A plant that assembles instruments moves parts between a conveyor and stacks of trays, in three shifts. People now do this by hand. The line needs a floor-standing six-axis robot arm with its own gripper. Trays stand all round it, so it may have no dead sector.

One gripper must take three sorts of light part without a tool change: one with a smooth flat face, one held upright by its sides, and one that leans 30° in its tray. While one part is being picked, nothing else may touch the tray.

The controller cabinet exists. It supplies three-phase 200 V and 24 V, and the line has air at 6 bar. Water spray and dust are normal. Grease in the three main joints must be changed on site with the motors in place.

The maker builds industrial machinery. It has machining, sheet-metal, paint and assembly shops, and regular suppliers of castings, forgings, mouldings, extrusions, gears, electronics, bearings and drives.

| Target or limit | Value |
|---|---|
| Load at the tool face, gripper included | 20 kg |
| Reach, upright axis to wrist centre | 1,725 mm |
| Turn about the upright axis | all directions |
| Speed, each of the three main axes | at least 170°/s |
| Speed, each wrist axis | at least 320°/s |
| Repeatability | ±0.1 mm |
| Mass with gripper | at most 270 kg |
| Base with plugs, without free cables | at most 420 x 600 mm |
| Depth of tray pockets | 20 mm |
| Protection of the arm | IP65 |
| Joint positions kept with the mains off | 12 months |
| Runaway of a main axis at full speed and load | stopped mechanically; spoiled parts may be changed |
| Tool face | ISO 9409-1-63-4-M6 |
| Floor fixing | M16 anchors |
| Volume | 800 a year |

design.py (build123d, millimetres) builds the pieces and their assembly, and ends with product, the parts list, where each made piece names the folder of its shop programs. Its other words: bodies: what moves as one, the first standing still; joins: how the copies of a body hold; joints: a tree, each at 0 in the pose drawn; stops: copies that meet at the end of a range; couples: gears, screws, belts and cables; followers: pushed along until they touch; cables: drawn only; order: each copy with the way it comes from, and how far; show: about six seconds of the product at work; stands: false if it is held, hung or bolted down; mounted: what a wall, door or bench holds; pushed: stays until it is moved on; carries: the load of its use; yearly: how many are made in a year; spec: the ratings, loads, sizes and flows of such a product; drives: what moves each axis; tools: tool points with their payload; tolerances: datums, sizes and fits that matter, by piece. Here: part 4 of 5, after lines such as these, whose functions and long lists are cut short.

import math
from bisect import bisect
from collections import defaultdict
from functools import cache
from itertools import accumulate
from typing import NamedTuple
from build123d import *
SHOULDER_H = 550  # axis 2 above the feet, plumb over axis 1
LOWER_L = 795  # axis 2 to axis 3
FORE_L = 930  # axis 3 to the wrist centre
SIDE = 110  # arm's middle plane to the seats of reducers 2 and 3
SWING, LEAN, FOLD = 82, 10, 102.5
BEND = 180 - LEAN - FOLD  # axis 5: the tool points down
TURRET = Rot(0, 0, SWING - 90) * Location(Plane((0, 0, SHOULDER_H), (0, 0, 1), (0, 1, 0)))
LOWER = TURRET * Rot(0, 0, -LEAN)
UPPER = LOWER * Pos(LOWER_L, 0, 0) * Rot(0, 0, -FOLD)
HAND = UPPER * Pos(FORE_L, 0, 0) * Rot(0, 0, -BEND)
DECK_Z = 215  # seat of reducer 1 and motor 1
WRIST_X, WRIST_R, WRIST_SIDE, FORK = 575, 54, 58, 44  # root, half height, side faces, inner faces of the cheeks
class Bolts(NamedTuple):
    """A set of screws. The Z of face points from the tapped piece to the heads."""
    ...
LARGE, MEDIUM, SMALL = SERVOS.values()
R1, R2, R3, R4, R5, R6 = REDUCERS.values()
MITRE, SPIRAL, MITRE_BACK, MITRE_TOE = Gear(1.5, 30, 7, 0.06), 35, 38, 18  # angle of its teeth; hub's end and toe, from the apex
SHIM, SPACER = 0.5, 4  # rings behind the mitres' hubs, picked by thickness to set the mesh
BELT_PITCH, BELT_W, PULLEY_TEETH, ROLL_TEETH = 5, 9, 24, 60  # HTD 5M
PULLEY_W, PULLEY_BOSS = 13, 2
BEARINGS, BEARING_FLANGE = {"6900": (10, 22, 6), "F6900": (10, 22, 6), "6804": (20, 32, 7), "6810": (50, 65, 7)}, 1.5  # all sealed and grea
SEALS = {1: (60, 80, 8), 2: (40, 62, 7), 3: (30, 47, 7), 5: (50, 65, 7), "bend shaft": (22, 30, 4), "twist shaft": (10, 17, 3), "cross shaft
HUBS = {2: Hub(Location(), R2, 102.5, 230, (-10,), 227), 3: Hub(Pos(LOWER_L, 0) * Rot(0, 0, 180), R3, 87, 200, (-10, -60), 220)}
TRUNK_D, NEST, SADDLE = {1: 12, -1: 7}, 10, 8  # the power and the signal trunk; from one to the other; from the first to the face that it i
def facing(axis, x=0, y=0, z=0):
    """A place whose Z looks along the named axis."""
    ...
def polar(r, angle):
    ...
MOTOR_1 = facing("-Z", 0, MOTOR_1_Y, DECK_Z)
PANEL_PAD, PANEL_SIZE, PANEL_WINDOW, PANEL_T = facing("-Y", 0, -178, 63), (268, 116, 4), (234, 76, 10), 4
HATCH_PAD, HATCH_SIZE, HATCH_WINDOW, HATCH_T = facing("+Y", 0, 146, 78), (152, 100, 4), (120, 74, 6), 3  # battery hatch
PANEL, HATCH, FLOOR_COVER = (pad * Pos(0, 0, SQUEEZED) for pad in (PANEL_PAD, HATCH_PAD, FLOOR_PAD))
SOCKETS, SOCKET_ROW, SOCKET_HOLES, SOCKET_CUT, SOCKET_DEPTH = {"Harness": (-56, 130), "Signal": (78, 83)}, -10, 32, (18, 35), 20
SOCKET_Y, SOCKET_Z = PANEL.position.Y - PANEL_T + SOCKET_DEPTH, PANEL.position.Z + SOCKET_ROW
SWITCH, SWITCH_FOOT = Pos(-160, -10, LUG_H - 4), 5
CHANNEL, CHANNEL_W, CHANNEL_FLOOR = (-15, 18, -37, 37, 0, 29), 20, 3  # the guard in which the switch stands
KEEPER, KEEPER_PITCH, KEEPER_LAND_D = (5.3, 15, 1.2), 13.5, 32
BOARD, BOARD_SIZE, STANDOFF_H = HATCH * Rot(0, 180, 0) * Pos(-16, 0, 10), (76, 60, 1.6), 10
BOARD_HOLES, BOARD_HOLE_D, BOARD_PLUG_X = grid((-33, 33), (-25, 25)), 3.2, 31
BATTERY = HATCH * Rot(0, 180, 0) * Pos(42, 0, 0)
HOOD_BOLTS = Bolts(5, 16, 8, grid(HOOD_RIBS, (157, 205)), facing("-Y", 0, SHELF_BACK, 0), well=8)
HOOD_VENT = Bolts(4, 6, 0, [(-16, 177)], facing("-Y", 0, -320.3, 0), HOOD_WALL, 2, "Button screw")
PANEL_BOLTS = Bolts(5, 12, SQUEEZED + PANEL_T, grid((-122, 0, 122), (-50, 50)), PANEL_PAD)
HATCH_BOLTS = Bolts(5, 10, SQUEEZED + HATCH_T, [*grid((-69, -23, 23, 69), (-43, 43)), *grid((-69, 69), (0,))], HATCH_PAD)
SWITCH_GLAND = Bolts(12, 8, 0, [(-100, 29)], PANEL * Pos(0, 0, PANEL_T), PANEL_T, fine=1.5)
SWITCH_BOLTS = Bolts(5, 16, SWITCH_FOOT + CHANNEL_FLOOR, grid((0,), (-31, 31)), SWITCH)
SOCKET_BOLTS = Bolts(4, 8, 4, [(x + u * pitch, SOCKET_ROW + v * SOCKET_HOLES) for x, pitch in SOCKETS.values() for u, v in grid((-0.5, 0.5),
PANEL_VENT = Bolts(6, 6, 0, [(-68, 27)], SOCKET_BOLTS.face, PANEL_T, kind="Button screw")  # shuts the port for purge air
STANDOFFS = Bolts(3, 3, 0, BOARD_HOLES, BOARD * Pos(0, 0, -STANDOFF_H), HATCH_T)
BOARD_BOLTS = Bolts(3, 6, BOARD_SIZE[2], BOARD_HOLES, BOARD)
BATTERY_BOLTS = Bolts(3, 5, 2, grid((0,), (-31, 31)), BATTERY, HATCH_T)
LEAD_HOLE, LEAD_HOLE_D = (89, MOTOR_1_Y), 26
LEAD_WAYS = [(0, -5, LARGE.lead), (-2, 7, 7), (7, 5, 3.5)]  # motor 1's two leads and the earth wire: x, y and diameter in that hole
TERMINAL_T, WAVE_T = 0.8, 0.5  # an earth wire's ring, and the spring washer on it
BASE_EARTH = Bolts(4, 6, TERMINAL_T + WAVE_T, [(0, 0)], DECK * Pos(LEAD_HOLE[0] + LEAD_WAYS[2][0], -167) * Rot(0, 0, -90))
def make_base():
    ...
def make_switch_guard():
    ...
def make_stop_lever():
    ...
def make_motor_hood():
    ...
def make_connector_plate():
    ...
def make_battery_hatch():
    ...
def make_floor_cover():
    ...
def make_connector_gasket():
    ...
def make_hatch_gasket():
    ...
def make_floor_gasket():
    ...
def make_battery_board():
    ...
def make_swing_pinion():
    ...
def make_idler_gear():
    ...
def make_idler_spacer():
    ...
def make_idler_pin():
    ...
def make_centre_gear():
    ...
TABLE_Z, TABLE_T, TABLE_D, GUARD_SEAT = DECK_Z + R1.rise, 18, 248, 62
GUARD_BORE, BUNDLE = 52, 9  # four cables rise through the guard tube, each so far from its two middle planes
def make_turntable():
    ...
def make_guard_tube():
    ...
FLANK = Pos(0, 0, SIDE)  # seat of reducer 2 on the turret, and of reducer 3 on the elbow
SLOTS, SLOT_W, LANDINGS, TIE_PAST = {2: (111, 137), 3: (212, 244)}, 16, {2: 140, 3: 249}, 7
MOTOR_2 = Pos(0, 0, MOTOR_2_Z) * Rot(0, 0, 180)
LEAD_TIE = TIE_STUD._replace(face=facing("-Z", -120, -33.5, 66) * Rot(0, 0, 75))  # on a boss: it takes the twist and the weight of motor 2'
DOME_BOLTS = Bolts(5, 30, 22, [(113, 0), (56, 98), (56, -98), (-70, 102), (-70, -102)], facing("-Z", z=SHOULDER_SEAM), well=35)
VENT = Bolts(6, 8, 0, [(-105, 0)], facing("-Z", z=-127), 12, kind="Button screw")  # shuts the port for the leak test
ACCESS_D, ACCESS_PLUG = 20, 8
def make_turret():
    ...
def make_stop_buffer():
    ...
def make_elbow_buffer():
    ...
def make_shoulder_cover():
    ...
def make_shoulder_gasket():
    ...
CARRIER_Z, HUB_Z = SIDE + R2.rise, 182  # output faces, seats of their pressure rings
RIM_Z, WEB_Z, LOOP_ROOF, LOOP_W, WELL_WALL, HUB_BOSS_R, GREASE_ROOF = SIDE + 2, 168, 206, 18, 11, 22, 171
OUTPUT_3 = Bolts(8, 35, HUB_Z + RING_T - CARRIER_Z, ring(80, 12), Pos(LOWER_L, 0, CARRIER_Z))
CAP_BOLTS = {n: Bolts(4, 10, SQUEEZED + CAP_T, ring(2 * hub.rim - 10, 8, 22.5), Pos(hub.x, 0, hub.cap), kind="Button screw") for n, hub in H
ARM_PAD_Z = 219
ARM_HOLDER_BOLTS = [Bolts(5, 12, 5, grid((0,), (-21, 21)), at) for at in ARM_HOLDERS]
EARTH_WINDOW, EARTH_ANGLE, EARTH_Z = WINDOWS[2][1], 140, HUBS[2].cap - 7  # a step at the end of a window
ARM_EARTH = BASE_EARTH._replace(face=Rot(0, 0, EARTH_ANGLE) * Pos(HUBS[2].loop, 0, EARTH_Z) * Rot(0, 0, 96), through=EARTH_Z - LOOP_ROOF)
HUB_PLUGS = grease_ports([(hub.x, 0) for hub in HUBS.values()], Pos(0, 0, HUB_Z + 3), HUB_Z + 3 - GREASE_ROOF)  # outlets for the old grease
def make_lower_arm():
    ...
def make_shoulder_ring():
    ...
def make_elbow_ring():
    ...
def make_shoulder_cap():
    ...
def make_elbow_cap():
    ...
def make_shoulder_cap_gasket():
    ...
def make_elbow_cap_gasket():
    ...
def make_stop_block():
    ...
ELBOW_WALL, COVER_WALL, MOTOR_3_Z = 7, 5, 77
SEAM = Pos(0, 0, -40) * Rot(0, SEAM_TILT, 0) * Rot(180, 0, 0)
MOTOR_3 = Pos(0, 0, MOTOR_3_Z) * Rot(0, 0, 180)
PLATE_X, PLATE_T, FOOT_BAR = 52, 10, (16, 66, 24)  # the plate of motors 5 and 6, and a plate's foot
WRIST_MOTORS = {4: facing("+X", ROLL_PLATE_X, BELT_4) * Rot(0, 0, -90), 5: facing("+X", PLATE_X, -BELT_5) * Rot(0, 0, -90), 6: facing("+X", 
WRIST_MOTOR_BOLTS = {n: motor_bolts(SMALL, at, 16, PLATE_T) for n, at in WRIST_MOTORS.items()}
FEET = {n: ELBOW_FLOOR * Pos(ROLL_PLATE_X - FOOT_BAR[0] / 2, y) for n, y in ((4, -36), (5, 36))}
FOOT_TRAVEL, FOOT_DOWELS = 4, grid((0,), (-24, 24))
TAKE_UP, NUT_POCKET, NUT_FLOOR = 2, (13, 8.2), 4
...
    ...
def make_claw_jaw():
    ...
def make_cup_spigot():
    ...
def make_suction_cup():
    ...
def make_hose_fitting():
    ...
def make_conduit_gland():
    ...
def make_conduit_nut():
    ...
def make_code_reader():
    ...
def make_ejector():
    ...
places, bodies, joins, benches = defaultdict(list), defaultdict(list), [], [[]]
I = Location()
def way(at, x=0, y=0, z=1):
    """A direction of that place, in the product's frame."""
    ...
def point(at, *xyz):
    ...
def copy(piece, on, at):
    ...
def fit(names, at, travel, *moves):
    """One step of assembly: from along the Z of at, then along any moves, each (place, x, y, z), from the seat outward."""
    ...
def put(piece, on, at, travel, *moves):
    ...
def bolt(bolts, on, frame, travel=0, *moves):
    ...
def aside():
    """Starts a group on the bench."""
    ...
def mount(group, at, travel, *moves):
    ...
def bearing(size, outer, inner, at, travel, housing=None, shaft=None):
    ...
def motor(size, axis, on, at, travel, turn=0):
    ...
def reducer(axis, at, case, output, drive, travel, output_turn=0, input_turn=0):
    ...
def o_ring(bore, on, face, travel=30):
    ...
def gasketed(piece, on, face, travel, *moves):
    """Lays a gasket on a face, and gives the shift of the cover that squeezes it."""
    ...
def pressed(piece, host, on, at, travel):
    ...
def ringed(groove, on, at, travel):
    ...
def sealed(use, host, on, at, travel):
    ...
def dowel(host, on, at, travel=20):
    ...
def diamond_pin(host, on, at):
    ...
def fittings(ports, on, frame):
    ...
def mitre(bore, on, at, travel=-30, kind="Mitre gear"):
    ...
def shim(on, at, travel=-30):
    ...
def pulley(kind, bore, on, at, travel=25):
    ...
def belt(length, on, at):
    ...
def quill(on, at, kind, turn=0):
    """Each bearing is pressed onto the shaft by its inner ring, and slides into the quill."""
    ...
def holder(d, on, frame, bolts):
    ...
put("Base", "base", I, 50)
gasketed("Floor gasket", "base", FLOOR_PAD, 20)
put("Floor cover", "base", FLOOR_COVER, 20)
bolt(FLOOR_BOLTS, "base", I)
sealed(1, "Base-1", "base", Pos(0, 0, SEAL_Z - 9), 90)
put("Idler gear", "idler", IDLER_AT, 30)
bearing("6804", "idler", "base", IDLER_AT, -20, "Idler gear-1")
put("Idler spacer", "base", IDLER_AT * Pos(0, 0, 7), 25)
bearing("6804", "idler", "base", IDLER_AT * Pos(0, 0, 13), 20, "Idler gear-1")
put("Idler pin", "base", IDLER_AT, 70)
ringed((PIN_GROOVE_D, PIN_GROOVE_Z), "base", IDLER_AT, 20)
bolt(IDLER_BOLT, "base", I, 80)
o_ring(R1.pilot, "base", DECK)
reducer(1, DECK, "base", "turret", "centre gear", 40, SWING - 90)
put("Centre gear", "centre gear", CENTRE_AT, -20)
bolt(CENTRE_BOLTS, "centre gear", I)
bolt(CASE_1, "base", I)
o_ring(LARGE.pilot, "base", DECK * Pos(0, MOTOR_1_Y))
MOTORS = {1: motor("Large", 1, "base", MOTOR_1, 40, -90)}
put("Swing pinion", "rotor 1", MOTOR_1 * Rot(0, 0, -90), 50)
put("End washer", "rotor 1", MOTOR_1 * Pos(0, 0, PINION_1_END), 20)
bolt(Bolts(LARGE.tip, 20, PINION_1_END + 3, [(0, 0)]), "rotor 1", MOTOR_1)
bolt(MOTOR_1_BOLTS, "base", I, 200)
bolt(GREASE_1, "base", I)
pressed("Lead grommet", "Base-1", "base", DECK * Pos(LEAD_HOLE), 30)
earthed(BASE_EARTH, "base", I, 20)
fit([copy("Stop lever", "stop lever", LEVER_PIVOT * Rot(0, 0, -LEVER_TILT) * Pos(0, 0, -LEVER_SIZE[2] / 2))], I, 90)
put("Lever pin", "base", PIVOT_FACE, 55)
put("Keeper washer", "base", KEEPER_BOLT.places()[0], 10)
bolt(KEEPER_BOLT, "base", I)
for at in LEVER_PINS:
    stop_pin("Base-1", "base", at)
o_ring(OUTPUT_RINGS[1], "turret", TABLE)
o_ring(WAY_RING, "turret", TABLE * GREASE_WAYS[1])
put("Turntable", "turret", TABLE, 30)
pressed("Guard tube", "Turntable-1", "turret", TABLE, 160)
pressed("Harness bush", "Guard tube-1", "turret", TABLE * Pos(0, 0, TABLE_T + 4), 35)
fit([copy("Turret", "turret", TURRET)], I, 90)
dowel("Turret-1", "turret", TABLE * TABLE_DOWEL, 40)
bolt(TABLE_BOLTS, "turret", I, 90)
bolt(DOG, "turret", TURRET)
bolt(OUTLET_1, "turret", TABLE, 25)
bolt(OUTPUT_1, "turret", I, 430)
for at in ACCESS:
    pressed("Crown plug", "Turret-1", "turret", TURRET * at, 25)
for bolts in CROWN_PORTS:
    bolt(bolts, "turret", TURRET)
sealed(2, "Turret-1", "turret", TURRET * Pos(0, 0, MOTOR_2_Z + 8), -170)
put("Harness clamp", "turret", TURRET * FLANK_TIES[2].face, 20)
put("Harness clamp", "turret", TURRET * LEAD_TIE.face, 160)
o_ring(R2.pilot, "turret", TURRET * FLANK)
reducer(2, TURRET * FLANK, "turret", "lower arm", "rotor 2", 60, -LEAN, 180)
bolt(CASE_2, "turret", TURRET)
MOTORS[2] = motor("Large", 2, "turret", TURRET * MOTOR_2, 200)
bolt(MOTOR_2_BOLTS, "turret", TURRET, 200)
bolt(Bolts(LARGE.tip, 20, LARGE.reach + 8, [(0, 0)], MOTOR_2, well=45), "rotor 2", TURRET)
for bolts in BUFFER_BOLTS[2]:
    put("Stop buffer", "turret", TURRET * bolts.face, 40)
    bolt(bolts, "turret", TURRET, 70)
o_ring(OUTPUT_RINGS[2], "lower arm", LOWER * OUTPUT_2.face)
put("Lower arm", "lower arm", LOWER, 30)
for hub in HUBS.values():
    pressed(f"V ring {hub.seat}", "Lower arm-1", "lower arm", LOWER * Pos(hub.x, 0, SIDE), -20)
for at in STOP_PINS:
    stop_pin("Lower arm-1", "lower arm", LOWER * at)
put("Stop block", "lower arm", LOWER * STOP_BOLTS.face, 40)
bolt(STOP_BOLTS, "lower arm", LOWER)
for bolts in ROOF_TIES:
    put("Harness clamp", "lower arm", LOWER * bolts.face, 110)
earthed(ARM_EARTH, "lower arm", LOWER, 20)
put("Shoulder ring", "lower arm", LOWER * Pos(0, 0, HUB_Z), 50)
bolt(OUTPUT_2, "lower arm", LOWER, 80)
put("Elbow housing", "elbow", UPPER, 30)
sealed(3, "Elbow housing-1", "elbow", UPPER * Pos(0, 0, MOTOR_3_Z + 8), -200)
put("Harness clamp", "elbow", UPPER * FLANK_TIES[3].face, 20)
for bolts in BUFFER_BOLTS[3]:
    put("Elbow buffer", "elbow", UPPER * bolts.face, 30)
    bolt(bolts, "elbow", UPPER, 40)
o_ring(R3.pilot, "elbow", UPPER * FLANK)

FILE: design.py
reducer(3, UPPER * FLANK, "elbow", "lower arm", "rotor 3", 60, FOLD, 180)
bolt(CASE_3, "elbow", UPPER)
o_ring(OUTPUT_RINGS[3], "lower arm", LOWER * OUTPUT_3.face)

bolt(GREASE_3, "elbow", UPPER)
put("Junction block", "elbow", UPPER * JUNCTION, 150)
bolt(JUNCTION_BOLTS, "elbow", UPPER)
for at in (*(foot * Pos(spot) for foot in FEET.values() for spot in FOOT_DOWELS), NOSE_DOWEL):
    dowel("Elbow housing-1", "elbow", UPPER * at, 30)
HALF_TOOTH = 180 / PULLEY_TEETH
ROTORS = {n: UPPER * at * Rot(0, 0, HALF_TOOTH) for n, at in WRIST_MOTORS.items()}
MOTOR_PULLEYS = {}


def wrist_motor(n, wheel, way_on, travel):
    aside()
    MOTORS[n] = motor("Small", n, "elbow", UPPER * WRIST_MOTORS[n], 50, HALF_TOOTH)
    MOTOR_PULLEYS[n] = pulley("Pulley", SMALL.shaft, f"rotor {n}", ROTORS[n] * wheel, way_on)
    mount(f"motor {n}", UPPER * PLATE, -travel)
    bolt(WRIST_MOTOR_BOLTS[n], "elbow", UPPER, travel - 40)


for n, piece, at, belt_x, inward in ((4, "Roll motor plate", ROLL_PLATE, ROLL_PULLEY.position.X, -20), (5, "Motor plate", PLATE, TUBE_X, 8)):
    aside()
    put(piece, "elbow", UPPER * at, 30)
    fit([copy("Plate foot", "elbow", UPPER * FEET[n])], UPPER * PLATE_BOLTS[n].face, 30)
    bolt(PLATE_BOLTS[n], "elbow", UPPER)
    wrist_motor(n, Pos(0, 0, belt_x - at.position.X - PULLEY_BOSS), 35, 180)
    mount(f"motor {n} on its plate", UPPER, -10, (UPPER, -5, inward, -50), (UPPER * SEAM, 0, 0, 210))
    bolt(FOOT_BOLTS, "elbow", UPPER * FEET[n])

# ---- forearm
TUBE, SPINDLE = UPPER * facing("+X", TUBE_X), UPPER * facing("+X", SPINDLE_X)
aside()
fit([copy("Forearm", "forearm", UPPER)], TUBE, 30)
pressed("Bearing disc", "Forearm-1", "forearm", UPPER * BEARING_DISC, -30)
aside()
put("Bend shaft", "bend shaft", TUBE, 30)
for z, travel in ((0, -20), (TUBE_L - NEEDLE_WAY[1] - NEEDLE[2], 200)):
    pressed("Needle bearing", "Bend shaft-1", "bend shaft", TUBE * Pos(0, 0, z), travel)
sealed("twist shaft", "Bend shaft-1", "bend shaft", TUBE * Pos(0, 0, TUBE_L - SEALS["twist shaft"][2]), 10)
bearing("6804", "forearm", "bend shaft", TUBE * Pos(0, 0, TUBE_SHOULDERS[0] - 7), -135, shaft="Bend shaft-1")  # its outer ring floats in the disc
mount("bend shaft", TUBE, -460)
sealed("bend shaft", "Forearm-1", "forearm", UPPER * facing("+X", SNOUT_X - SNOUT_STEPS[1][1]), 50)
bearing("6804", "forearm", "bend shaft", TUBE * Pos(0, 0, TUBE_SHOULDERS[1]), 40, shaft="Bend shaft-1")
put("Circlip", "forearm", UPPER * facing("+X", SNOUT_X - SPACER), 35)
put("Spacer ring", "bend shaft", UPPER * facing("+X", SNOUT_X - SPACER), 35)
SHAFT_MITRES = {5: mitre(20, "bend shaft", UPPER * facing("-X", APEX_5))}
o_ring(R4.pilot, "forearm", UPPER * REDUCER_4, 110)
reducer(4, UPPER * REDUCER_4, "forearm", "elbow", "roll pulley", 125)
bolt(CASE_4, "forearm", UPPER, 50)
o_ring(OUTPUT_RINGS[4], "elbow", UPPER * OUTPUT_4.face, 70)
put("Nose ring", "elbow", UPPER * NOSE, -105)
bolt(OUTPUT_4, "elbow", UPPER)
ringed(NOSE_GROOVE, "elbow", UPPER * NOSE, -70)
put("Roll pulley", "roll pulley", UPPER * ROLL_PULLEY, -50)
bolt(INPUT_4, "roll pulley", UPPER, 50)
SHAFT_PULLEYS = {4: "Roll pulley-1", 5: pulley("Plain pulley", 20, "bend shaft", TUBE * facing("-Z", z=PULLEY_BOSS + PULLEY_W))}
put("Twist shaft", "twist shaft", SPINDLE, 580)
SHAFT_MITRES[6] = mitre(10, "twist shaft", UPPER * facing("+X", APEX_6), 35, "Left mitre gear")
shim("twist shaft", UPPER * facing("+X", APEX_6), 15)
put("Tail spacer", "twist shaft", UPPER * facing("+X", TAIL_X - SPACER), 15)
SHAFT_PULLEYS[6] = pulley("Plain pulley", 10, "twist shaft", SPINDLE * facing("-Z", z=PULLEY_BOSS + PULLEY_W))
mount("forearm", TUBE, 100)
bolt(NOSE_BOLTS, "elbow", UPPER)
ELBOW_BELTS = {n: belt(length, "elbow", at * Pos(0, 0, PULLEY_W / 2)) for n, length, at in ((4, 385, UPPER * ROLL_PULLEY), (5, 285, TUBE * Rot(0, 0, 180)))}
MOTORS[3] = motor("Medium", 3, "elbow", UPPER * MOTOR_3, 280)
bolt(MOTOR_3_BOLTS, "elbow", UPPER, 230)
bolt(Bolts(MEDIUM.tip, 16, MEDIUM.reach + 8, [(0, 0)], MOTOR_3, well=45), "rotor 3", UPPER)
fit([copy("Nut", "elbow", UPPER * SLIDE * Pos(*spot, NUT_FLOOR)) for spot in WRIST_MOTOR_BOLTS[6].spots], UPPER * PLATE, 8, (UPPER, 0, 0, -80))
wrist_motor(6, facing("-Z", z=SPINDLE_X - PLATE_X + PULLEY_BOSS + PULLEY_W), -30, 240)
ELBOW_BELTS[6] = belt(325, "elbow", SPINDLE * Pos(0, 0, PULLEY_W / 2) * Rot(0, 0, -90))
mount("elbow", UPPER, -100)
put("Elbow ring", "lower arm", LOWER * Pos(LOWER_L, 0, HUB_Z), 50)
bolt(OUTPUT_3, "lower arm", LOWER, 80)
bolt(HUB_PLUGS, "lower arm", LOWER, 50)

# ---- wrist
aside()
put("Wrist housing", "forearm", UPPER, 30)
bearing("F6900", "forearm", "twist shaft", UPPER * facing("+X", TAIL_X), -170, "Wrist housing-1")
put("Bearing retainer", "forearm", UPPER * RETAINER_BOLTS.face, 170)
bolt(RETAINER_BOLTS, "forearm", UPPER, 180)
for bolts in GREASE_5:
    bolt(bolts, "forearm", UPPER)
dowel("Wrist housing-1", "forearm", UPPER * WRIST_DOWEL)
o_ring(SNOUT_D, "forearm", UPPER * facing("-X", WRIST_X))
mount("wrist housing", TUBE, 170)
for x, y in WRIST_BOLTS.spots:
    bolt(WRIST_BOLTS._replace(spots=[(x, y)]), "forearm", UPPER, 30, (UPPER * WRIST_BOLTS.face, 2 * x, 2 * y, 0))
put("Tail washer", "twist shaft", SPINDLE * TAIL_BOLT.face, 30)
bolt(TAIL_BOLT, "twist shaft", SPINDLE, 35)
pressed("Tail cap", "Wrist housing-1", "forearm", UPPER * facing("+X", GEARBOX_X + TAIL_STEPS[-1][1]), 15)
aside()
put("Tilt body", "wrist", HAND, 30)
diamond_pin("Tilt body-1", "wrist", HAND * TILT_PIN)
bearing("6810", "wrist", "forearm", HAND * Pos(0, 0, TILT_NEAR[0][1] - BEARINGS["6810"][2] - TILT_R), -20, "Tilt body-1")  # its inner ring floats on the quill
sealed(5, "Tilt body-1", "wrist", HAND * Pos(0, 0, -TILT_R), -20)
for bolts in GREASE_6:
    bolt(bolts, "wrist", HAND)
mount("tilt body", HAND * REDUCER_6, 140)
o_ring(CASE_RINGS[5], "forearm", UPPER * CASE_5.face)
aside()
reducer(5, UPPER * REDUCER_5, "forearm", "wrist", "bend input", -50, BEND)
o_ring(OUTPUT_RINGS[5], "wrist", HAND * OUTPUT_5.face)
mount("reducer 5", UPPER * REDUCER_5, -50)
bolt(CASE_5, "forearm", UPPER, 40)
put("Tilt ring", "wrist", HAND * OUTPUT_5.face * Pos(0, 0, TILT_WALL), 110)
bolt(OUTPUT_5, "wrist", HAND, 110)
o_ring(CASE_RINGS[6], "wrist", HAND * REDUCER_6 * Pos(0, 0, -R6.depth))
aside()
reducer(6, HAND * REDUCER_6, "wrist", "flange", "twist input", 30, 0, BEND)
shim("twist input", HAND * facing("+X"))
HAND_MITRE = mitre(10, "twist input", HAND * facing("+X") * Rot(0, 0, BEND), kind="Left mitre gear")
mount("reducer 6", HAND * REDUCER_6, 60)
put("Wrist collar", "wrist", HAND * REDUCER_6, 30)
bolt(CASE_6, "wrist", HAND)
put("Tool flange", "flange", HAND * TOOL_FACE, 20)
bolt(OUTPUT_6, "flange", HAND)
BEND_PULLEY = pulley("Plain pulley", 10, "bend input", UPPER * FAR * Pos(FORE_L, 0, QUILL_TOP))
CENTRE_MITRE, CENTRE_PULLEY = quill("centre shaft", UPPER * QUILLS[2], "Plain pulley")
CROSS = {n: quill(f"cross shaft {n}", UPPER * at, "Pulley", 360 / MITRE.teeth) for n, at in zip((5, 6), QUILLS)}
WRIST_BELTS = {n: belt(length, "forearm", UPPER * BELT_SIDES[n] * Pos(0, 0, CROSS_KEYS[1])) for n, length in ((5, 700), (6, 600))}
ROLLER_AXES = {n: UPPER * bolts.face * ROLLER_BOLT.places()[0] for n, bolts in TENSION_BOLTS.items()}
for n, bolts in TENSION_BOLTS.items():
    aside()
    put("Tension arm", "forearm", UPPER * bolts.face, 20)
    fit([copy("Roller hub", "forearm", ROLLER_AXES[n]), copy("Roller rim", f"roller {n}", ROLLER_AXES[n])], ROLLER_AXES[n], 20)
    bolt(ROLLER_BOLT, "forearm", UPPER * bolts.face)
    mount(f"tensioner {n}", UPPER * BELT_SIDES[n] * facing("-Y"), 60)
    bolt(bolts, "forearm", UPPER)

# ---- plates and covers
gasketed("Connector gasket", "base", PANEL_PAD, 150)
aside()
put("Connector plate", "base", PANEL, 20)
put("Cable gland", "base", SWITCH_GLAND.places()[0], 20)
for kind, (x, _) in SOCKETS.items():
    fit([copy(f"{kind} {part}", "base", PANEL * Pos(x, SOCKET_ROW, PANEL_T)) for part in ("socket", "plug", "gland")], PANEL, 55)
bolt(SOCKET_BOLTS, "base", I)
bolt(PANEL_VENT, "base", I)
mount("connector plate", PANEL, 190)
bolt(PANEL_BOLTS, "base", I)
gasketed("Hatch gasket", "base", HATCH_PAD, 50)
aside()
put("Battery hatch", "base", HATCH, 20)
fit([copy("Standoff", "base", at) for at in STANDOFFS.places()], BOARD, 15)
put("Battery board", "base", BOARD, 20)
bolt(BOARD_BOLTS, "base", I)
put("Battery", "base", BATTERY, 30)
bolt(BATTERY_BOLTS, "base", I, 25)
mount("battery hatch", HATCH, 70)
bolt(HATCH_BOLTS, "base", I)
put("Switch guard", "base", SWITCH, 10, (I, -60, 0, 0))
put("Home switch", "base", SWITCH * Pos(0, 0, CHANNEL_FLOOR), 30, (I, -60, 0, 0))
bolt(SWITCH_BOLTS, "base", I, 40, (I, -60, 0, 0))
put("Motor hood", "base", I, 255, (I, 0, -250, 0))
bolt(HOOD_BOLTS, "base", I)
bolt(HOOD_VENT, "base", I)
OFF_THE_MOTOR = (TURRET, 45, 0, -25), (TURRET, 0, 0, -280)
shift = gasketed("Shoulder gasket", "turret", TURRET * DOME_BOLTS.face, 20, *OFF_THE_MOTOR)
put("Shoulder cover", "turret", shift * TURRET, -20, *OFF_THE_MOTOR)
bolt(DOME_BOLTS, "turret", shift * TURRET)
bolt(VENT, "turret", shift * TURRET)
for piece, bolts in zip(("Shoulder cap", "Elbow cap"), CAP_BOLTS.values()):
    shift = gasketed(f"{piece} gasket", "lower arm", LOWER * bolts.face, 20)
    put(piece, "lower arm", shift * LOWER * bolts.face, 20)
    bolt(bolts, "lower arm", LOWER)
shift = gasketed("Elbow gasket", "elbow", UPPER * SEAM, 160)
put("Elbow cover", "elbow", shift * UPPER * SEAM, 160)
bolt(COVER_BOLTS, "elbow", shift * UPPER)
for side in (UPPER * NEAR, UPPER * FAR):
    shift = gasketed("Wrist gasket", "forearm", side, 40)
    put("Wrist cover", "forearm", shift * side, 40)
    bolt(LID_BOLTS, "forearm", shift * side)
    bolt(LID_PLUGS, "forearm", shift * side)

# ---- hose pack
aside()
put("Elbow bracket", "elbow", UPPER * RACK, 30)
for at in CLINCHES:
    pressed("Clinch nut", "Elbow bracket-1", "elbow", UPPER * RACK * at, 10)
mount("elbow bracket", UPPER * RACK, 30)
bolt(RACK_BOLTS, "elbow", UPPER, 90)
put("Grommet", "elbow", UPPER * RACK * INLET, 20)
put("Valve manifold", "elbow", UPPER * VALVES, 80)
bolt(VALVE_BOLTS, "elbow", UPPER, 90)
aside()
put("Valve box", "elbow", UPPER * VALVE_BOX_AT, 20)
fit([copy("Gateway", "elbow", UPPER * GATEWAY), *(copy("Gateway plug", "elbow", UPPER * GATEWAY * facing("+X", GATEWAY_SIZE[0] / 2, y, z)) for y, z in GATEWAY_PORTS)], UPPER * GATEWAY, 20)
bolt(GATEWAY_BOLTS, "elbow", UPPER, 75)
put("Pressure gauge", "elbow", UPPER * GAUGE, 20)
bolt(GAUGE_BOLTS, "elbow", UPPER)
mount("valve box", UPPER * RACK, 60)
for bolts in BOX_BOLTS:
    bolt(bolts, "elbow", UPPER)
holder(32, "elbow", UPPER, TONGUE_BOLTS)
for at in TONGUE_NUTS.places(BRACKET.t):
    put("Lock nut", "elbow", UPPER * at, 15)
for bolts in WRIST_HOLDER_BOLTS:
    holder(32, "forearm", UPPER, bolts)
for bolts in ARM_HOLDER_BOLTS:
    holder(20, "lower arm", LOWER, bolts)

# ---- gripper
GRIPPER = HAND * TOOL
diamond_pin("Tool flange-1", "flange", HAND * TOOL_FACE * Pos(TOOL_DOWEL))  # the spigot centres the adapter, and the pin only clocks it
put("Gripper adapter", "flange", GRIPPER, -20)
bolt(TOOL_BOLTS, "flange", HAND)
for bolts in ADAPTER_PORTS:
    bolt(bolts, "flange", GRIPPER)
dowel("Gripper adapter-1", "flange", GRIPPER * CARRIER_DOWELS[0])
diamond_pin("Gripper adapter-1", "flange", GRIPPER * CARRIER_DIAMOND)
aside()
put("Gripper plate", "flange", GRIPPER * CARRIER, 20)
put("Conduit gland", "flange", GRIPPER * CARRIER * Pos(*HOSE_HOLE, CARRIER_T), 20)
put("Conduit nut", "flange", GRIPPER * CARRIER * Pos(HOSE_HOLE), -15)
HEADS = [GRIPPER * lift * MOUNT * at for lift, at in zip(LIFTS, (MIDWAY, STRAIGHT, SLANTED))]
for n, (lift, head) in enumerate(zip(LIFTS, HEADS), 1):
    aside()
    fit([copy("Lift body", "flange", GRIPPER * lift), copy("Lift rod", f"head {n}", GRIPPER * lift)], I, 20)
    fittings(LIFT_PORTS, "flange", GRIPPER * lift)
    put("Head mount", f"head {n}", GRIPPER * lift * MOUNT, 20)
    bolt(HEAD_BOLTS, f"head {n}", GRIPPER * lift, 120)
    if n == 1:
        fit([copy("Cup block", "head 1", head)], head * CLAW_BOLTS.face, 40)
        fit([copy(piece, "head 1", head * CUP * Rot(180, 0, 0)) for piece in ("Cup spigot", "Suction cup")], head * CUP, 20)
        fittings(VACUUM_PORT, "head 1", head)
    else:
        jaws = {f"jaw {n}{side}": head * Pos(0, CLAW_MID) * Rot(0, 0, turn) for side, turn in (("a", 0), ("b", 180))}
        fit([copy("Claw body", f"head {n}", head), *(copy("Claw jaw", on, at) for on, at in jaws.items())], head * CLAW_BOLTS.face, 40)
        fittings(CLAW_PORTS, f"head {n}", head)
        for on, at in jaws.items():
            put("Finger", on, at * FINGER_BOLTS.face, 40)
            bolt(FINGER_BOLTS, on, at)
    bolt(CLAW_BOLTS, f"head {n}", head)
    mount(f"head {n}", I, -20)
    bolt(LIFT_BOLTS, "flange", GRIPPER * lift)
aside()
put("Reader bracket", "flange", GRIPPER * READER_AT, 20)
for piece, bolts in (("Code reader", READER_BOLTS), ("Ejector", EJECTOR_BOLTS)):
    put(piece, "flange", GRIPPER * bolts.face, 60)
    bolt(bolts, "flange", GRIPPER, 60)
for port in EJECTOR_PORTS:
    fittings(port, "flange", GRIPPER * EJECTOR)
mount("reader", I, -20)
bolt(READER_BRACKET_BOLTS, "flange", GRIPPER)
mount("gripper", I, -30)
bolt(CARRIER_BOLTS, "flange", GRIPPER)


# ================================================================ cables
def run(on, frame, *knots, reach=30, ends=(True, True)):
    """A cable's way on one body: straight between the knots, and round each within reach of it."""
    spots, out = [Vector(c) for c in knots], []
    for k, (a, b) in enumerate(zip(spots, spots[1:])):
        length, heading = (b - a).length, (b - a).normalized()
        marks = [length / 2] if length < 2 * reach + 8 else [reach, length - reach]
        if k == 0:
            marks = [0] * ends[0] + [length - reach] * (length > reach + 8)
        if k == len(spots) - 2:
            marks = (marks[:1] if k == 0 else [reach] * (length > reach + 8)) + [length] * ends[1]
        out += [[on, point(frame, *(a + heading * s)), way(frame, *heading)] for s in marks]
    return out


def routed(on, frame, radius, *knots):
    """The same, round each knot on that radius."""
    spots = [Vector(c) for c in knots]
    headings = [(b - a).normalized() for a, b in zip(spots, spots[1:])]
    marks = [(spots[0], headings[0])]
    for spot, u, v in zip(spots[1:], headings, headings[1:]):
        reach = radius * math.tan(math.radians(u.get_angle(v)) / 2)
        marks += [(spot - u * reach, u), (spot + v * reach, v)]
    return spliced([[on, point(frame, *at), way(frame, *heading)] for at, heading in (*marks, (spots[-1], headings[-1]))])


def arc(on, frame, r, z, start, end):
    count, sense = math.ceil(abs(end - start) / 30), math.copysign(1, end - start)
    return [[on, point(frame, *polar(r, a), z), way(frame, *polar(sense, a + 90), 0)] for a in (start + (end - start) * k / count for k in range(count + 1))]


def wound(on, frame, r, angle, z, radius, start, end):
    """A bend of that radius that lies in the cylinder r, round the spot at angle and z. 0 lies toward greater angles, and 90 toward +Z."""
    count, sense, out = math.ceil(abs(end - start) / 45), math.copysign(1, end - start), []
    for t in (start + (end - start) * k / count for k in range(count + 1)):
        along, up = polar(radius, t)
        at = frame * Rot(0, 0, angle + math.degrees(along / r))
        out.append([on, point(at, r, 0, z + up), way(at, 0, *polar(sense, t + 90))])
    return out


def spliced(*ways):
    marks = [mark_ for through in ways for mark_ in through]
    return [a for a, b in zip(marks, marks[1:]) if math.dist(a[1], b[1]) > 2] + marks[-1:]


def reverse(through):
    return [[on, at, [-v for v in heading]] for on, at, heading in through[::-1]]


LOOP_LOW, LOOP_HIGH = SIDE + SADDLE, LOOP_ROOF - SADDLE
BEND_R = (LOOP_HIGH - LOOP_LOW) / 2
# The link on which each loop lies, the hub's turn from it, and the angle of the loop's bend at no turn. The bend rolls on by half the turn.
LOOPS = {2: ("turret", TURRET, -LEAN, 235), 3: ("elbow", UPPER, 180 + FOLD, 260)}
DOOR_ANGLE, CLIMB = 25, 78  # where the harness turns off into the arm; its slope in the elbow's slot


def rolling_loop(axis, lift, end=DOOR_ANGLE):
    """From its landing along the link's face, back on itself, and along the roof of the lower arm's drum."""
    (on, frame, turn, middle), r, hub = LOOPS[axis], HUBS[axis].loop, LOWER * HUBS[axis].at
    bend = middle - turn / 2
    return spliced(arc(on, frame, r, LOOP_LOW + lift, LANDINGS[axis], bend + turn), wound("lower arm", hub, r, bend, LOOP_LOW + BEND_R, BEND_R - lift, -90, 90),
                   arc("lower arm", hub, r, LOOP_HIGH - lift, bend, end))


def socketed(x, d, side, y):
    """From a socket over (1) or under (-1) its tie bar, as far as y."""
    z = SOCKET_Z + side * (TIE_BAR + d / 2)
    return [(x, SOCKET_Y, z), (x, y, z)]


def rising(x, d, u, v):
    """From the socket at x up the guard tube."""
    start, knee = socketed(x, d, -1, 2 * v - 75)
    return routed("base", I, BEND_R, start, knee, (u, v, knee[2]), (u, v, 135))


def above(u, v, knee=50):
    """The same spot of the guard tube and over its bush, in the turret's frame."""
    return [(TABLE_Z - SHOULDER_H + high, u, v) for high in (0, knee)]


def shoulder_run(side, end=DOOR_ANGLE):
    lift, u, r = NEST * (side < 0), -BUNDLE * side, HUBS[2].loop
    tangent = [point(Rot(0, 0, LANDINGS[2]), r, s, LOOP_LOW - 2 * BEND_R - lift) for s in (78 + 8 * side, 0)]
    return spliced(rising(4 - 94 * side, TRUNK_D[side], u, BUNDLE), routed("turret", TURRET, BEND_R, *above(u, BUNDLE), *tangent),
                   wound("turret", TURRET, r, LANDINGS[2], LOOP_LOW - BEND_R, BEND_R + lift, 270, 90), rolling_loop(2, lift, end))


def trunk(side):
    """Power (1) or signals (-1) for motors 3 to 6."""
    lift, r = NEST * (side < 0), HUBS[3].loop
    doors = []
    for hub in HUBS.values():
        start, knee = (point(Rot(0, 0, DOOR_ANGLE), hub.loop, s, LOOP_HIGH - lift) for s in (0, -26))
        doors.append([point(hub.at, *spot) for spot in (start, knee, (150, *knee[1:]), (220, 10, LOOP_HIGH - lift - 12))])
    drop, along = polar(2 * BEND_R, CLIMB)
    foot, z = LANDINGS[3] - math.degrees(along / r), LOOP_LOW - BEND_R + drop
    elbow = spliced(arc("elbow", UPPER, r, z - BEND_R + lift, foot - 4, foot), wound("elbow", UPPER, r, foot, z, BEND_R - lift, -90, CLIMB - 90),
                    wound("elbow", UPPER, r, LANDINGS[3], LOOP_LOW - BEND_R, BEND_R + lift, 90 + CLIMB, 90), rolling_loop(3, lift))
    return spliced(shoulder_run(side), routed("lower arm", LOWER, BEND_R, *doors[0], *doors[1][::-1]), reverse(elbow))


def plugged(servo, side, at, lead=30):
    """A point before a motor's plug, and the plug, in the link's frame."""
    x, y, z = lead_end(servo, side)
    return [tuple((at * Pos(x, y, z + s * servo.aim)).position) for s in (lead, 0)]


def ducted(k, z):
    """From the duct beside the gear room, at height z, up through a way of the lead grommet."""
    x, y = (a + b for a, b in zip(LEAD_HOLE, LEAD_WAYS[k]))
    return [(x, y, z), (x, y, DECK_Z + 29)]


def tied_lead(side, u):
    """From the guard tube round the trunks, through the tie on the turret's wall, to a plug of motor 2."""
    tied = lambda s: point(LEAD_TIE.face, 0, s, SADDLE + NEST * (side < 0))
    before, plug = plugged(LARGE, side, MOTOR_2, 46)
    if side > 0:
        return routed("turret", TURRET, BEND_R, *above(u, -BUNDLE, 60), tied(60), (*plug[:2], tied(0)[2]), plug)
    return routed("turret", TURRET, 25, *above(u, -BUNDLE), (-185, -15, -5), tied(35), tied(-18), before, plug)


def motor_leads(side):
    """Power and brake (1) or encoder (-1), for motors 1 to 6: each lead's diameter and way."""
    lead = lambda d, on, frame, *knots: (d, routed(on, frame, 3 * d + 1, *knots))
    hung = lambda x, y, z: [(x, y, MOTOR_3_Z - JUNCTION_SIZE[2]), (x, y, z)]
    d, u = LEAD_WAYS[side < 0][2], -BUNDLE * side
    shoulder = d, rising(11 - 67 * side, d, u, -BUNDLE) + tied_lead(side, u)
    if side > 0:
        return [lead(d, "base", I, *socketed(-22, d, 1, -95), (89, -124, 85), (89, -124, 161), *ducted(0, 161), *plugged(LARGE, side, MOTOR_1)), shoulder,
                lead(MEDIUM.lead, "elbow", UPPER, *hung(-75, -13, 33), *plugged(MEDIUM, side, MOTOR_3, 12)),
                lead(SMALL.lead, "elbow", UPPER, *hung(-89, 26, 10), *plugged(SMALL, side, WRIST_MOTORS[4], 50)),
                lead(SMALL.lead, "elbow", UPPER, *hung(-89, -14, 10), *plugged(SMALL, side, WRIST_MOTORS[5], 25)),
                lead(SMALL.lead, "elbow", UPPER, *hung(-79, 6, -30), *plugged(SMALL, side, WRIST_MOTORS[6], 26))]
    return [lead(d, "base", I, *socketed(104, d, 1, -121), (104, -121, 175), (87, -180, 175), *ducted(1, 175), *plugged(LARGE, side, MOTOR_1)), shoulder,
            lead(5, "elbow", UPPER, *hung(-74, 17, 25), *plugged(MEDIUM, side, MOTOR_3, 18)),
            lead(4, "elbow", UPPER, *hung(-76, 27, 10), *plugged(SMALL, side, WRIST_MOTORS[4], 18)),
            lead(4, "elbow", UPPER, *hung(-91, -4, -20), (-97, -60, -45), *plugged(SMALL, side, WRIST_MOTORS[5], 13)),
            lead(4, "elbow", UPPER, *hung(-91, 10, -35), *plugged(SMALL, side, WRIST_MOTORS[6], 21))]

def earth_wires():
    """From the power socket to the base; and in the power trunk's sleeve, which it leaves under a window, to the lower arm."""
    wired = lambda bolts, lead: [point(bolts.face * Pos(s, 0), *TERMINAL_WIRE) for s in (lead, 0)]
    low, (x, y, z) = ducted(2, 186)
    end = EARTH_WINDOW[1]
    return [routed("base", I, 11, *socketed(-100, LEAD_WAYS[2][2], 1, -70), (115, -45, 105), (115, -128, 105), (115, -128, low[2]), (x, -150, low[2]), low, (x, y, z), (x, y + 22, z), *wired(BASE_EARTH, 22)),
            shoulder_run(1, end) + run("lower arm", LOWER, *wired(ARM_EARTH, 8))]


def hoses():
    """Air from the conduit's gland under the gripper plate to each cylinder, claw and the ejector, and vacuum from there to the cup."""
    x, y = HOSE_HOLE
    drop = lambda u, v, z: [(x + u, y + v, GLAND_END), (x + u, y + v, z)]
    fitted = lambda at, lead=25: [point(at, 0, 0, FITTING_H + s) for s in (lead, -10)]
    ways = []
    for n, lift in enumerate(LIFTS):
        for k, at in enumerate(LIFT_PORTS.places()):
            level = (lift * at).position.Z
            past = [(x + 50, -24, level - 12)] if n == 2 else [(x + 6 * n, -118 - 6 * n, level - 12)]
            ways.append(run("flange", GRIPPER, *drop(6 * n - 3, 5 * k - 10, level - 14), *past, *fitted(lift * at, 25 + 6 * (n == 1)), reach=22))
    for n, (head, side) in enumerate(zip(HEADS[1:], (132, 165)), 2):
        for k, at in enumerate(CLAW_PORTS.places()):
            ways.append(run("flange", GRIPPER, *drop(5 * k + 1, 5 * n - 8, -160 - 6 * k), (20, 6 * n - 32, -175 - 6 * k), (side, 6 * n - 32, -175 - 6 * k), reach=50, ends=(True, False)) + run(f"head {n}", head, *fitted(at, 4)))
    supply, vacuum = (EJECTOR * port.face for port in EJECTOR_PORTS)
    ways.append(run("flange", GRIPPER, *drop(-9, -5, -100), (-105, -48, -140), *fitted(supply, 32), reach=22))
    ways.append(run("flange", GRIPPER, *fitted(vacuum)[::-1], (-140, -50, -205), (-80, -135, -225), reach=22, ends=(True, False)) + run("head 1", HEADS[0], *fitted(VACUUM_PORT.face, 4)))
    return ways


GLAND_END = -ADAPTER_H - CONDUIT_THREAD.length
GLAND_X, _, GLAND_Z = SWITCH_GLAND.places()[0].position
SWITCH_LEAD = run("base", I, (-166, -34, 222), (-166, -80, 222), (-150, -110, GLAND_Z), (-150, -232, GLAND_Z), (GLAND_X, -232, GLAND_Z), (GLAND_X, -85, GLAND_Z), (20, -72, 80),
                  *socketed(52, 4, 1, -85)[::-1], reach=22)
# The battery's lead lies in a service loop of 230 on the base's floor: the hatch comes off and turns over, and the encoders keep their supply
BATTERY_LEAD = run("base", I, point(BOARD, -BOARD_PLUG_X, 0, BOARD_SIZE[2]), (47, 85, 78), (-85, 75, 24), (-85, 30, 24), (54, 30, 24), (54, -80, SOCKET_Z - 20),
                   *socketed(54, 5, -1, -115)[::-1], reach=20)
GAUGE_HOSE = run("elbow", UPPER * RACK, (VALVE_BOX.x0, 0, 83), (-10, 0, 83), (35, 22, 30), (73, 22, 30), reach=20)
READER_LEAD = run("flange", GRIPPER, (HOSE_HOLE[0] - 6, HOSE_HOLE[1] + 8, GLAND_END), (HOSE_HOLE[0] - 6, HOSE_HOLE[1] + 8, -110), (-98, 20, -150), (-98, 20, READER.position.Z + 20))
CONDUIT_Y, ARM_CONDUIT_Z = WRIST_R + 2 + holder_axis(32), ARM_PAD_Z + holder_axis(20)
TOOL_CONDUIT = [*run("elbow", UPPER * TONGUE_HOLDER, (-66, 0, holder_axis(32)), (15, 0, holder_axis(32))),
                *run("forearm", UPPER, (310, 140, 14), (372, 80, 0), (470, 72, 0), (570, CONDUIT_Y, 0), (805, CONDUIT_Y, 0), (925, 148, 30), (975, 148, 115), (985, 50, 125), reach=55),
                *run("flange", GRIPPER, (-95, 115, 20), (-190, 50, -14), (-160, -55, 5), (*HOSE_HOLE, 18), (*HOSE_HOLE, -ADAPTER_H + 14), reach=70)]
SUPPLY_CONDUIT = [*run("base", I, (150, -310, 11), (235, -280, 20), (232, -165, 135), (195, -62, 195), reach=90),
                  ["turret", point(TURRET, -110, 0, ARM_CONDUIT_Z + 17), way(TURRET, *polar(1, -45), 0)],
                  *run("lower arm", LOWER, (110, 10, ARM_CONDUIT_Z + 25), (190, -12, ARM_CONDUIT_Z), (680, -12, ARM_CONDUIT_Z), (770, 70, ARM_CONDUIT_Z + 15), reach=40),
                  *run("elbow", UPPER, (-160, 0, 190), (-210, 0, 130), (-212, 115, 50), (-180, 198, 30), (-60, 198, 30), (73, 198, 30), reach=70)]
GATEWAY_LEADS = [run("elbow", UPPER * GATEWAY, (102, y, z), (far, y, z - 3), (far, y, -50), (109, y, -50), reach=50) for (y, z), far in zip(GATEWAY_PORTS, (226, 190, 168))]


if __name__ == "__main__":
    assembly = Compound(children=[
        places["Base"][0] * make_base(),  # Base-1
        places["Floor gasket"][0] * make_floor_gasket(),  # Floor gasket-1
        places["Floor cover"][0] * make_floor_cover(),  # Floor cover-1
        places["Shaft seal 60"][0] * make_shaft_seal(1),  # Shaft seal 60-1
        places["Idler gear"][0] * make_idler_gear(),  # Idler gear-1
        *[at * make_outer_ring("6804") for at in places["Bearing 6804 outer ring"]],  # Bearing 6804 outer ring
        *[at * make_inner_ring("6804") for at in places["Bearing 6804 inner ring"]],  # Bearing 6804 inner ring
        places["Idler spacer"][0] * make_idler_spacer(),  # Idler spacer-1
        places["Idler pin"][0] * make_idler_pin(),  # Idler pin-1
        places["O ring 29"][0] * make_o_ring(29),  # O ring 29-1
        places["O ring 199"][0] * make_o_ring(199),  # O ring 199-1
        places["Reducer 1 case"][0] * make_reducer_case(1),  # Reducer 1 case-1
        places["Reducer 1 output"][0] * make_reducer_output(1),  # Reducer 1 output-1
        places["Reducer 1 input"][0] * make_reducer_input(1),  # Reducer 1 input-1
        places["Centre gear"][0] * make_centre_gear(),  # Centre gear-1
        places["O ring 110"][0] * make_o_ring(110),  # O ring 110-1
        *[at * make_stator(LARGE) for at in places["Large motor stator"]],  # Large motor stator
        *[at * make_brake(LARGE) for at in places["Large motor brake"]],  # Large motor brake
        *[at * make_encoder(LARGE) for at in places["Large motor encoder"]],  # Large motor encoder
        *[at * make_rotor(LARGE) for at in places["Large motor rotor"]],  # Large motor rotor
        places["Swing pinion"][0] * make_swing_pinion(),  # Swing pinion-1
        places["End washer"][0] * make_washer(8.4, 32, 3),  # End washer-1
        places["Lead grommet"][0] * make_lead_grommet(),  # Lead grommet-1
        *[at * make_earth_terminal() for at in places["Earth terminal"]],  # Earth terminal
        *[at * make_washer(4.3, 9, WAVE_T) for at in places["Wave washer"]],  # Wave washer
        places["Stop lever"][0] * make_stop_lever(),  # Stop lever-1
        places["Lever pin"][0] * make_lever_pin(),  # Lever pin-1
        places["Keeper washer"][0] * make_washer(*KEEPER),  # Keeper washer-1
        *[at * make_stop_pin() for at in places["Stop pin"]],  # Stop pin
        places["O ring 80"][0] * make_o_ring(80),  # O ring 80-1
        places["O ring 10"][0] * make_o_ring(10),  # O ring 10-1
        places["Turntable"][0] * make_turntable(),  # Turntable-1
        places["Guard tube"][0] * make_guard_tube(),  # Guard tube-1
        places["Harness bush"][0] * make_harness_bush(),  # Harness bush-1
        places["Turret"][0] * make_turret(),  # Turret-1
        *[at * make_dowel() for at in places["Dowel"]],  # Dowel
        *[at * make_diamond_pin() for at in places["Diamond pin"]],  # Diamond pin
        *[at * make_end_cap(ACCESS_D, ACCESS_PLUG) for at in places["Crown plug"]],  # Crown plug
        places["Shaft seal 40"][0] * make_shaft_seal(2),  # Shaft seal 40-1
        *[at * make_harness_clamp() for at in places["Harness clamp"]],  # Harness clamp
        places["O ring 160"][0] * make_o_ring(160),  # O ring 160-1
        places["Reducer 2 case"][0] * make_reducer_case(2),  # Reducer 2 case-1
        places["Reducer 2 output"][0] * make_reducer_output(2),  # Reducer 2 output-1
        places["Reducer 2 input"][0] * make_reducer_input(2),  # Reducer 2 input-1
        *[at * make_stop_buffer() for at in places["Stop buffer"]],  # Stop buffer
        *[at * make_o_ring(54) for at in places["O ring 54"]],  # O ring 54
        places["Lower arm"][0] * make_lower_arm(),  # Lower arm-1
        places["V ring 230"][0] * make_v_ring(230),  # V ring 230-1
        places["V ring 200"][0] * make_v_ring(200),  # V ring 200-1
        places["Stop block"][0] * make_stop_block(),  # Stop block-1
        places["Shoulder ring"][0] * make_shoulder_ring(),  # Shoulder ring-1
        places["Elbow housing"][0] * make_elbow_housing(),  # Elbow housing-1
        places["Shaft seal 30"][0] * make_shaft_seal(3),  # Shaft seal 30-1
        *[at * make_elbow_buffer() for at in places["Elbow buffer"]],  # Elbow buffer
        places["O ring 133"][0] * make_o_ring(133),  # O ring 133-1
        places["Reducer 3 case"][0] * make_reducer_case(3),  # Reducer 3 case-1
        places["Reducer 3 output"][0] * make_reducer_output(3),  # Reducer 3 output-1
        places["Reducer 3 input"][0] * make_reducer_input(3),  # Reducer 3 input-1
        places["Junction block"][0] * make_junction_block(),  # Junction block-1
        places["Roll motor plate"][0] * make_roll_motor_plate(),  # Roll motor plate-1
        *[at * make_plate_foot() for at in places["Plate foot"]],  # Plate foot
        *[at * make_stator(SMALL) for at in places["Small motor stator"]],  # Small motor stator
        *[at * make_brake(SMALL) for at in places["Small motor brake"]],  # Small motor brake
        *[at * make_encoder(SMALL) for at in places["Small motor encoder"]],  # Small motor encoder
        *[at * make_rotor(SMALL) for at in places["Small motor rotor"]],  # Small motor rotor
        *[at * make_pulley(14) for at in places["Pulley 14"]],  # Pulley 14
        places["Motor plate"][0] * make_motor_plate(),  # Motor plate-1
        places["Forearm"][0] * make_forearm(),  # Forearm-1
        places["Bearing disc"][0] * make_bearing_disc(),  # Bearing disc-1
        places["Bend shaft"][0] * make_bend_shaft(),  # Bend shaft-1
        *[at * make_needle_bearing() for at in places["Needle bearing"]],  # Needle bearing
        places["Shaft seal 10"][0] * make_shaft_seal("twist shaft"),  # Shaft seal 10-1
        places["Shaft seal 22"][0] * make_shaft_seal("bend shaft"),  # Shaft seal 22-1
        places["Circlip"][0] * make_circlip(),  # Circlip-1
        places["Spacer ring"][0] * make_washer(20, 22, SPACER),  # Spacer ring-1
        *[at * make_key() for at in places["Key"]],  # Key
        places["Mitre gear 20"][0] * make_mitre_gear(20, -1),  # Mitre gear 20-1
        places["O ring 120"][0] * make_o_ring(120),  # O ring 120-1
        places["Reducer 4 case"][0] * make_reducer_case(4),  # Reducer 4 case-1
        places["Reducer 4 output"][0] * make_reducer_output(4),  # Reducer 4 output-1
        places["Reducer 4 input"][0] * make_reducer_input(4),  # Reducer 4 input-1
        places["O ring 90"][0] * make_o_ring(90),  # O ring 90-1
        places["Nose ring"][0] * make_nose_ring(),  # Nose ring-1
        places["O ring 157"][0] * make_o_ring(157),  # O ring 157-1
        places["Roll pulley"][0] * make_roll_pulley(),  # Roll pulley-1
        places["Plain pulley 20"][0] * make_plain_pulley(20),  # Plain pulley 20-1
        places["Twist shaft"][0] * make_twist_shaft(),  # Twist shaft-1
        *[at * make_mitre_gear(10, -1) for at in places["Left mitre gear 10"]],  # Left mitre gear 10
        *[at * make_washer(10, 14, SHIM) for at in places["Shim"]],  # Shim
        places["Tail spacer"][0] * make_washer(10, 14, SPACER),  # Tail spacer-1
        *[at * make_plain_pulley(10) for at in places["Plain pulley 10"]],  # Plain pulley 10
        places["Belt 385"][0] * make_belt(385),  # Belt 385-1
        places["Belt 285"][0] * make_belt(285),  # Belt 285-1
        places["Medium motor stator"][0] * make_stator(MEDIUM),  # Medium motor stator-1
        places["Medium motor brake"][0] * make_brake(MEDIUM),  # Medium motor brake-1
        places["Medium motor encoder"][0] * make_encoder(MEDIUM),  # Medium motor encoder-1
        places["Medium motor rotor"][0] * make_rotor(MEDIUM),  # Medium motor rotor-1
        *[at * make_nut() for at in places["Nut"]],  # Nut
        places["Belt 325"][0] * make_belt(325),  # Belt 325-1
        places["Elbow ring"][0] * make_elbow_ring(),  # Elbow ring-1
        places["Wrist housing"][0] * make_wrist_housing(),  # Wrist housing-1
        places["Bearing F6900 outer ring"][0] * make_outer_ring("F6900"),  # Bearing F6900 outer ring-1
        places["Bearing F6900 inner ring"][0] * make_inner_ring("F6900"),  # Bearing F6900 inner ring-1
        places["Bearing retainer"][0] * make_bearing_retainer(),  # Bearing retainer-1
        places["Tail washer"][0] * make_washer(4.3, 12, 1),  # Tail washer-1
        places["Tail cap"][0] * make_end_cap(*TAIL_CAP),  # Tail cap-1
        places["Tilt body"][0] * make_tilt_body(),  # Tilt body-1
        places["Bearing 6810 outer ring"][0] * make_outer_ring("6810"),  # Bearing 6810 outer ring-1
        places["Bearing 6810 inner ring"][0] * make_inner_ring("6810"),  # Bearing 6810 inner ring-1
        places["Shaft seal 50"][0] * make_shaft_seal(5),  # Shaft seal 50-1
        places["O ring 64"][0] * make_o_ring(64),  # O ring 64-1
        places["Reducer 5 case"][0] * make_reducer_case(5),  # Reducer 5 case-1
        places["Reducer 5 output"][0] * make_reducer_output(5),  # Reducer 5 output-1
        places["Reducer 5 input"][0] * make_reducer_input(5),  # Reducer 5 input-1
        places["O ring 42"][0] * make_o_ring(42),  # O ring 42-1
        places["Tilt ring"][0] * make_tilt_ring(),  # Tilt ring-1
        places["O ring 56"][0] * make_o_ring(56),  # O ring 56-1
        places["Reducer 6 case"][0] * make_reducer_case(6),  # Reducer 6 case-1
        places["Reducer 6 output"][0] * make_reducer_output(6),  # Reducer 6 output-1
        places["Reducer 6 input"][0] * make_reducer_input(6),  # Reducer 6 input-1
        places["Wrist collar"][0] * make_wrist_collar(),  # Wrist collar-1
        places["Tool flange"][0] * make_tool_flange(),  # Tool flange-1
        *[at * make_bearing_quill() for at in places["Bearing quill"]],  # Bearing quill
        *[at * make_o_ring(47) for at in places["O ring 47"]],  # O ring 47
        *[at * make_shaft_seal("cross shaft") for at in places["Shaft seal 12"]],  # Shaft seal 12
        *[at * make_cross_shaft() for at in places["Cross shaft"]],  # Cross shaft
        *[at * make_outer_ring("6900") for at in places["Bearing 6900 outer ring"]],  # Bearing 6900 outer ring
        *[at * make_inner_ring("6900") for at in places["Bearing 6900 inner ring"]],  # Bearing 6900 inner ring
        *[at * make_mitre_gear(10, 1) for at in places["Mitre gear 10"]],  # Mitre gear 10
        *[at * make_pulley(10) for at in places["Pulley 10"]],  # Pulley 10
        places["Belt 700"][0] * make_belt(700),  # Belt 700-1
        places["Belt 600"][0] * make_belt(600),  # Belt 600-1
        *[at * make_tension_arm() for at in places["Tension arm"]],  # Tension arm
        *[at * make_roller_hub() for at in places["Roller hub"]],  # Roller hub
        *[at * make_roller_rim() for at in places["Roller rim"]],  # Roller rim
        places["Connector gasket"][0] * make_connector_gasket(),  # Connector gasket-1
        places["Connector plate"][0] * make_connector_plate(),  # Connector plate-1
        places["Cable gland"][0] * make_cable_gland(),  # Cable gland-1
        places["Harness socket"][0] * make_socket("Harness"),  # Harness socket-1
        places["Harness plug"][0] * make_plug("Harness"),  # Harness plug-1
        places["Harness gland"][0] * make_harness_gland(),  # Harness gland-1
        places["Signal socket"][0] * make_socket("Signal"),  # Signal socket-1
        places["Signal plug"][0] * make_plug("Signal"),  # Signal plug-1
        places["Signal gland"][0] * make_harness_gland(),  # Signal gland-1
        places["Hatch gasket"][0] * make_hatch_gasket(),  # Hatch gasket-1
        places["Battery hatch"][0] * make_battery_hatch(),  # Battery hatch-1
        *[at * make_standoff() for at in places["Standoff"]],  # Standoff
        places["Battery board"][0] * make_battery_board(),  # Battery board-1
        places["Battery"][0] * make_battery(),  # Battery-1
        places["Switch guard"][0] * make_switch_guard(),  # Switch guard-1
        places["Home switch"][0] * make_home_switch(),  # Home switch-1
        places["Motor hood"][0] * make_motor_hood(),  # Motor hood-1
        places["Shoulder gasket"][0] * make_shoulder_gasket(),  # Shoulder gasket-1
        places["Shoulder cover"][0] * make_shoulder_cover(),  # Shoulder cover-1
        places["Shoulder cap gasket"][0] * make_shoulder_cap_gasket(),  # Shoulder cap gasket-1
        places["Shoulder cap"][0] * make_shoulder_cap(),  # Shoulder cap-1
        places["Elbow cap gasket"][0] * make_elbow_cap_gasket(),  # Elbow cap gasket-1
        places["Elbow cap"][0] * make_elbow_cap(),  # Elbow cap-1
        places["Elbow gasket"][0] * make_elbow_gasket(),  # Elbow gasket-1
        places["Elbow cover"][0] * make_elbow_cover(),  # Elbow cover-1
        *[at * make_wrist_gasket() for at in places["Wrist gasket"]],  # Wrist gasket
        *[at * make_wrist_cover() for at in places["Wrist cover"]],  # Wrist cover
        places["Elbow bracket"][0] * make_elbow_bracket(),  # Elbow bracket-1
        *[at * make_clinch_nut() for at in places["Clinch nut"]],  # Clinch nut
        places["Grommet"][0] * make_grommet(),  # Grommet-1
        places["Valve manifold"][0] * make_valve_manifold(),  # Valve manifold-1
        places["Valve box"][0] * make_valve_box(),  # Valve box-1
        places["Gateway"][0] * make_gateway(),  # Gateway-1
        *[at * make_gateway_plug() for at in places["Gateway plug"]],  # Gateway plug
        places["Pressure gauge"][0] * make_pressure_gauge(),  # Pressure gauge-1
        *[at * make_conduit_holder(32) for at in places["Conduit holder 32"]],  # Conduit holder 32
        *[at * make_lock_nut() for at in places["Lock nut"]],  # Lock nut
        *[at * make_conduit_holder(20) for at in places["Conduit holder 20"]],  # Conduit holder 20
        places["Gripper adapter"][0] * make_gripper_adapter(),  # Gripper adapter-1
        places["Gripper plate"][0] * make_gripper_plate(),  # Gripper plate-1
        places["Conduit gland"][0] * make_conduit_gland(),  # Conduit gland-1
        places["Conduit nut"][0] * make_conduit_nut(),  # Conduit nut-1
        *[at * make_lift_body() for at in places["Lift body"]],  # Lift body
        *[at * make_lift_rod() for at in places["Lift rod"]],  # Lift rod
        *[at * make_hose_fitting() for at in places["Hose fitting"]],  # Hose fitting
        *[at * make_head_mount() for at in places["Head mount"]],  # Head mount
        places["Cup block"][0] * make_cup_block(),  # Cup block-1
        places["Cup spigot"][0] * make_cup_spigot(),  # Cup spigot-1
        places["Suction cup"][0] * make_suction_cup(),  # Suction cup-1
        *[at * make_claw_body() for at in places["Claw body"]],  # Claw body
        *[at * make_claw_jaw() for at in places["Claw jaw"]],  # Claw jaw
        *[at * make_finger() for at in places["Finger"]],  # Finger
        places["Reader bracket"][0] * make_reader_bracket(),  # Reader bracket-1
        places["Code reader"][0] * make_code_reader(),  # Code reader-1
        places["Ejector"][0] * make_ejector(),  # Ejector-1
        *[at * make_button_screw(4, 6) for at in places["Button screw M4x6"]],  # Button screw M4x6
        *[at * make_button_screw(4, 10) for at in places["Button screw M4x10"]],  # Button screw M4x10
        *[at * make_button_screw(5, 10) for at in places["Button screw M5x10"]],  # Button screw M5x10
        *[at * make_button_screw(6, 6) for at in places["Button screw M6x6"]],  # Button screw M6x6
        places["Button screw M6x8"][0] * make_button_screw(6, 8),  # Button screw M6x8-1
        *[at * make_grease_plug(8, 8) for at in places["Grease plug M8x8"]],  # Grease plug M8x8
        *[at * make_screw(3, 5) for at in places["Screw M3x5"]],  # Screw M3x5
        *[at * make_screw(3, 6) for at in places["Screw M3x6"]],  # Screw M3x6
        *[at * make_screw(3, 10) for at in places["Screw M3x10"]],  # Screw M3x10
        *[at * make_screw(3, 16) for at in places["Screw M3x16"]],  # Screw M3x16
        *[at * make_screw(3, 20) for at in places["Screw M3x20"]],  # Screw M3x20
        *[at * make_screw(4, 6) for at in places["Screw M4x6"]],  # Screw M4x6
        *[at * make_screw(4, 8) for at in places["Screw M4x8"]],  # Screw M4x8
        *[at * make_screw(4, 10) for at in places["Screw M4x10"]],  # Screw M4x10
        *[at * make_screw(4, 12) for at in places["Screw M4x12"]],  # Screw M4x12
        *[at * make_screw(5, 10) for at in places["Screw M5x10"]],  # Screw M5x10

        *[at * make_screw(5, 12) for at in places["Screw M5x12"]],  # Screw M5x12
        *[at * make_screw(5, 14) for at in places["Screw M5x14"]],  # Screw M5x14
        *[at * make_screw(5, 16) for at in places["Screw M5x16"]],  # Screw M5x16
        *[at * make_screw(5, 25) for at in places["Screw M5x25"]],  # Screw M5x25
        *[at * make_screw(5, 30) for at in places["Screw M5x30"]],  # Screw M5x30
        *[at * make_screw(5, 35) for at in places["Screw M5x35"]],  # Screw M5x35
        *[at * make_screw(6, 12) for at in places["Screw M6x12"]],  # Screw M6x12
        *[at * make_screw(6, 16) for at in places["Screw M6x16"]],  # Screw M6x16
        *[at * make_screw(6, 20) for at in places["Screw M6x20"]],  # Screw M6x20
        *[at * make_screw(6, 25) for at in places["Screw M6x25"]],  # Screw M6x25
        *[at * make_screw(6, 30) for at in places["Screw M6x30"]],  # Screw M6x30
        *[at * make_screw(6, 35) for at in places["Screw M6x35"]],  # Screw M6x35
        *[at * make_screw(8, 20) for at in places["Screw M8x20"]],  # Screw M8x20
        *[at * make_screw(8, 25) for at in places["Screw M8x25"]],  # Screw M8x25
        *[at * make_screw(8, 35) for at in places["Screw M8x35"]],  # Screw M8x35
        *[at * make_screw(10, 25) for at in places["Screw M10x25"]],  # Screw M10x25
        *[at * make_screw(10, 40) for at in places["Screw M10x40"]],  # Screw M10x40
        *[at * make_screw(10, 50) for at in places["Screw M10x50"]],  # Screw M10x50
        places["Screw M10x60"][0] * make_screw(10, 60),  # Screw M10x60-1
        *[at * make_screw(12, 35) for at in places["Screw M12x35"]],  # Screw M12x35
        *[at * make_set_screw(4, 5) for at in places["Set screw M4x5"]],  # Set screw M4x5
        *[at * make_set_screw(5, 4) for at in places["Set screw M5x4"]],  # Set screw M5x4
    ])


# ================================================================ product
WHITE, BLACK = "#eceee2 paint", "#1d2023 paint"
CAST, ALU, ALU_SHEET = "aluminium A356", "aluminium 6061-T6", "aluminium 5052-H32"  # the four cast links come from the foundry in temper T6
IRON, GEAR_STEEL, STEEL, MILD, SHEET = "ductile iron", "alloy steel 42CrMo4", "steel C45", "mild steel S235", "steel DC01"


def threads(*sets):
    return [{"male": False, "d": b.d, "pitch": b.pitch, "from": point(at, 0, 0, 0), "to": point(at, 0, 0, -b.thread)} for b in sets for at in b.places()]


def stud(b, sense=-1):
    return {"male": True, "d": b.d, "pitch": b.pitch, "from": [0, 0, 0], "to": [0, 0, sense * b.length]}


def bought(name, material, finish, grams, *listed, **more):
    return {"bought": name, "material": material, "finish": finish, "grams": round(grams, 1), **({"threads": list(listed)} if listed else {}), **more}
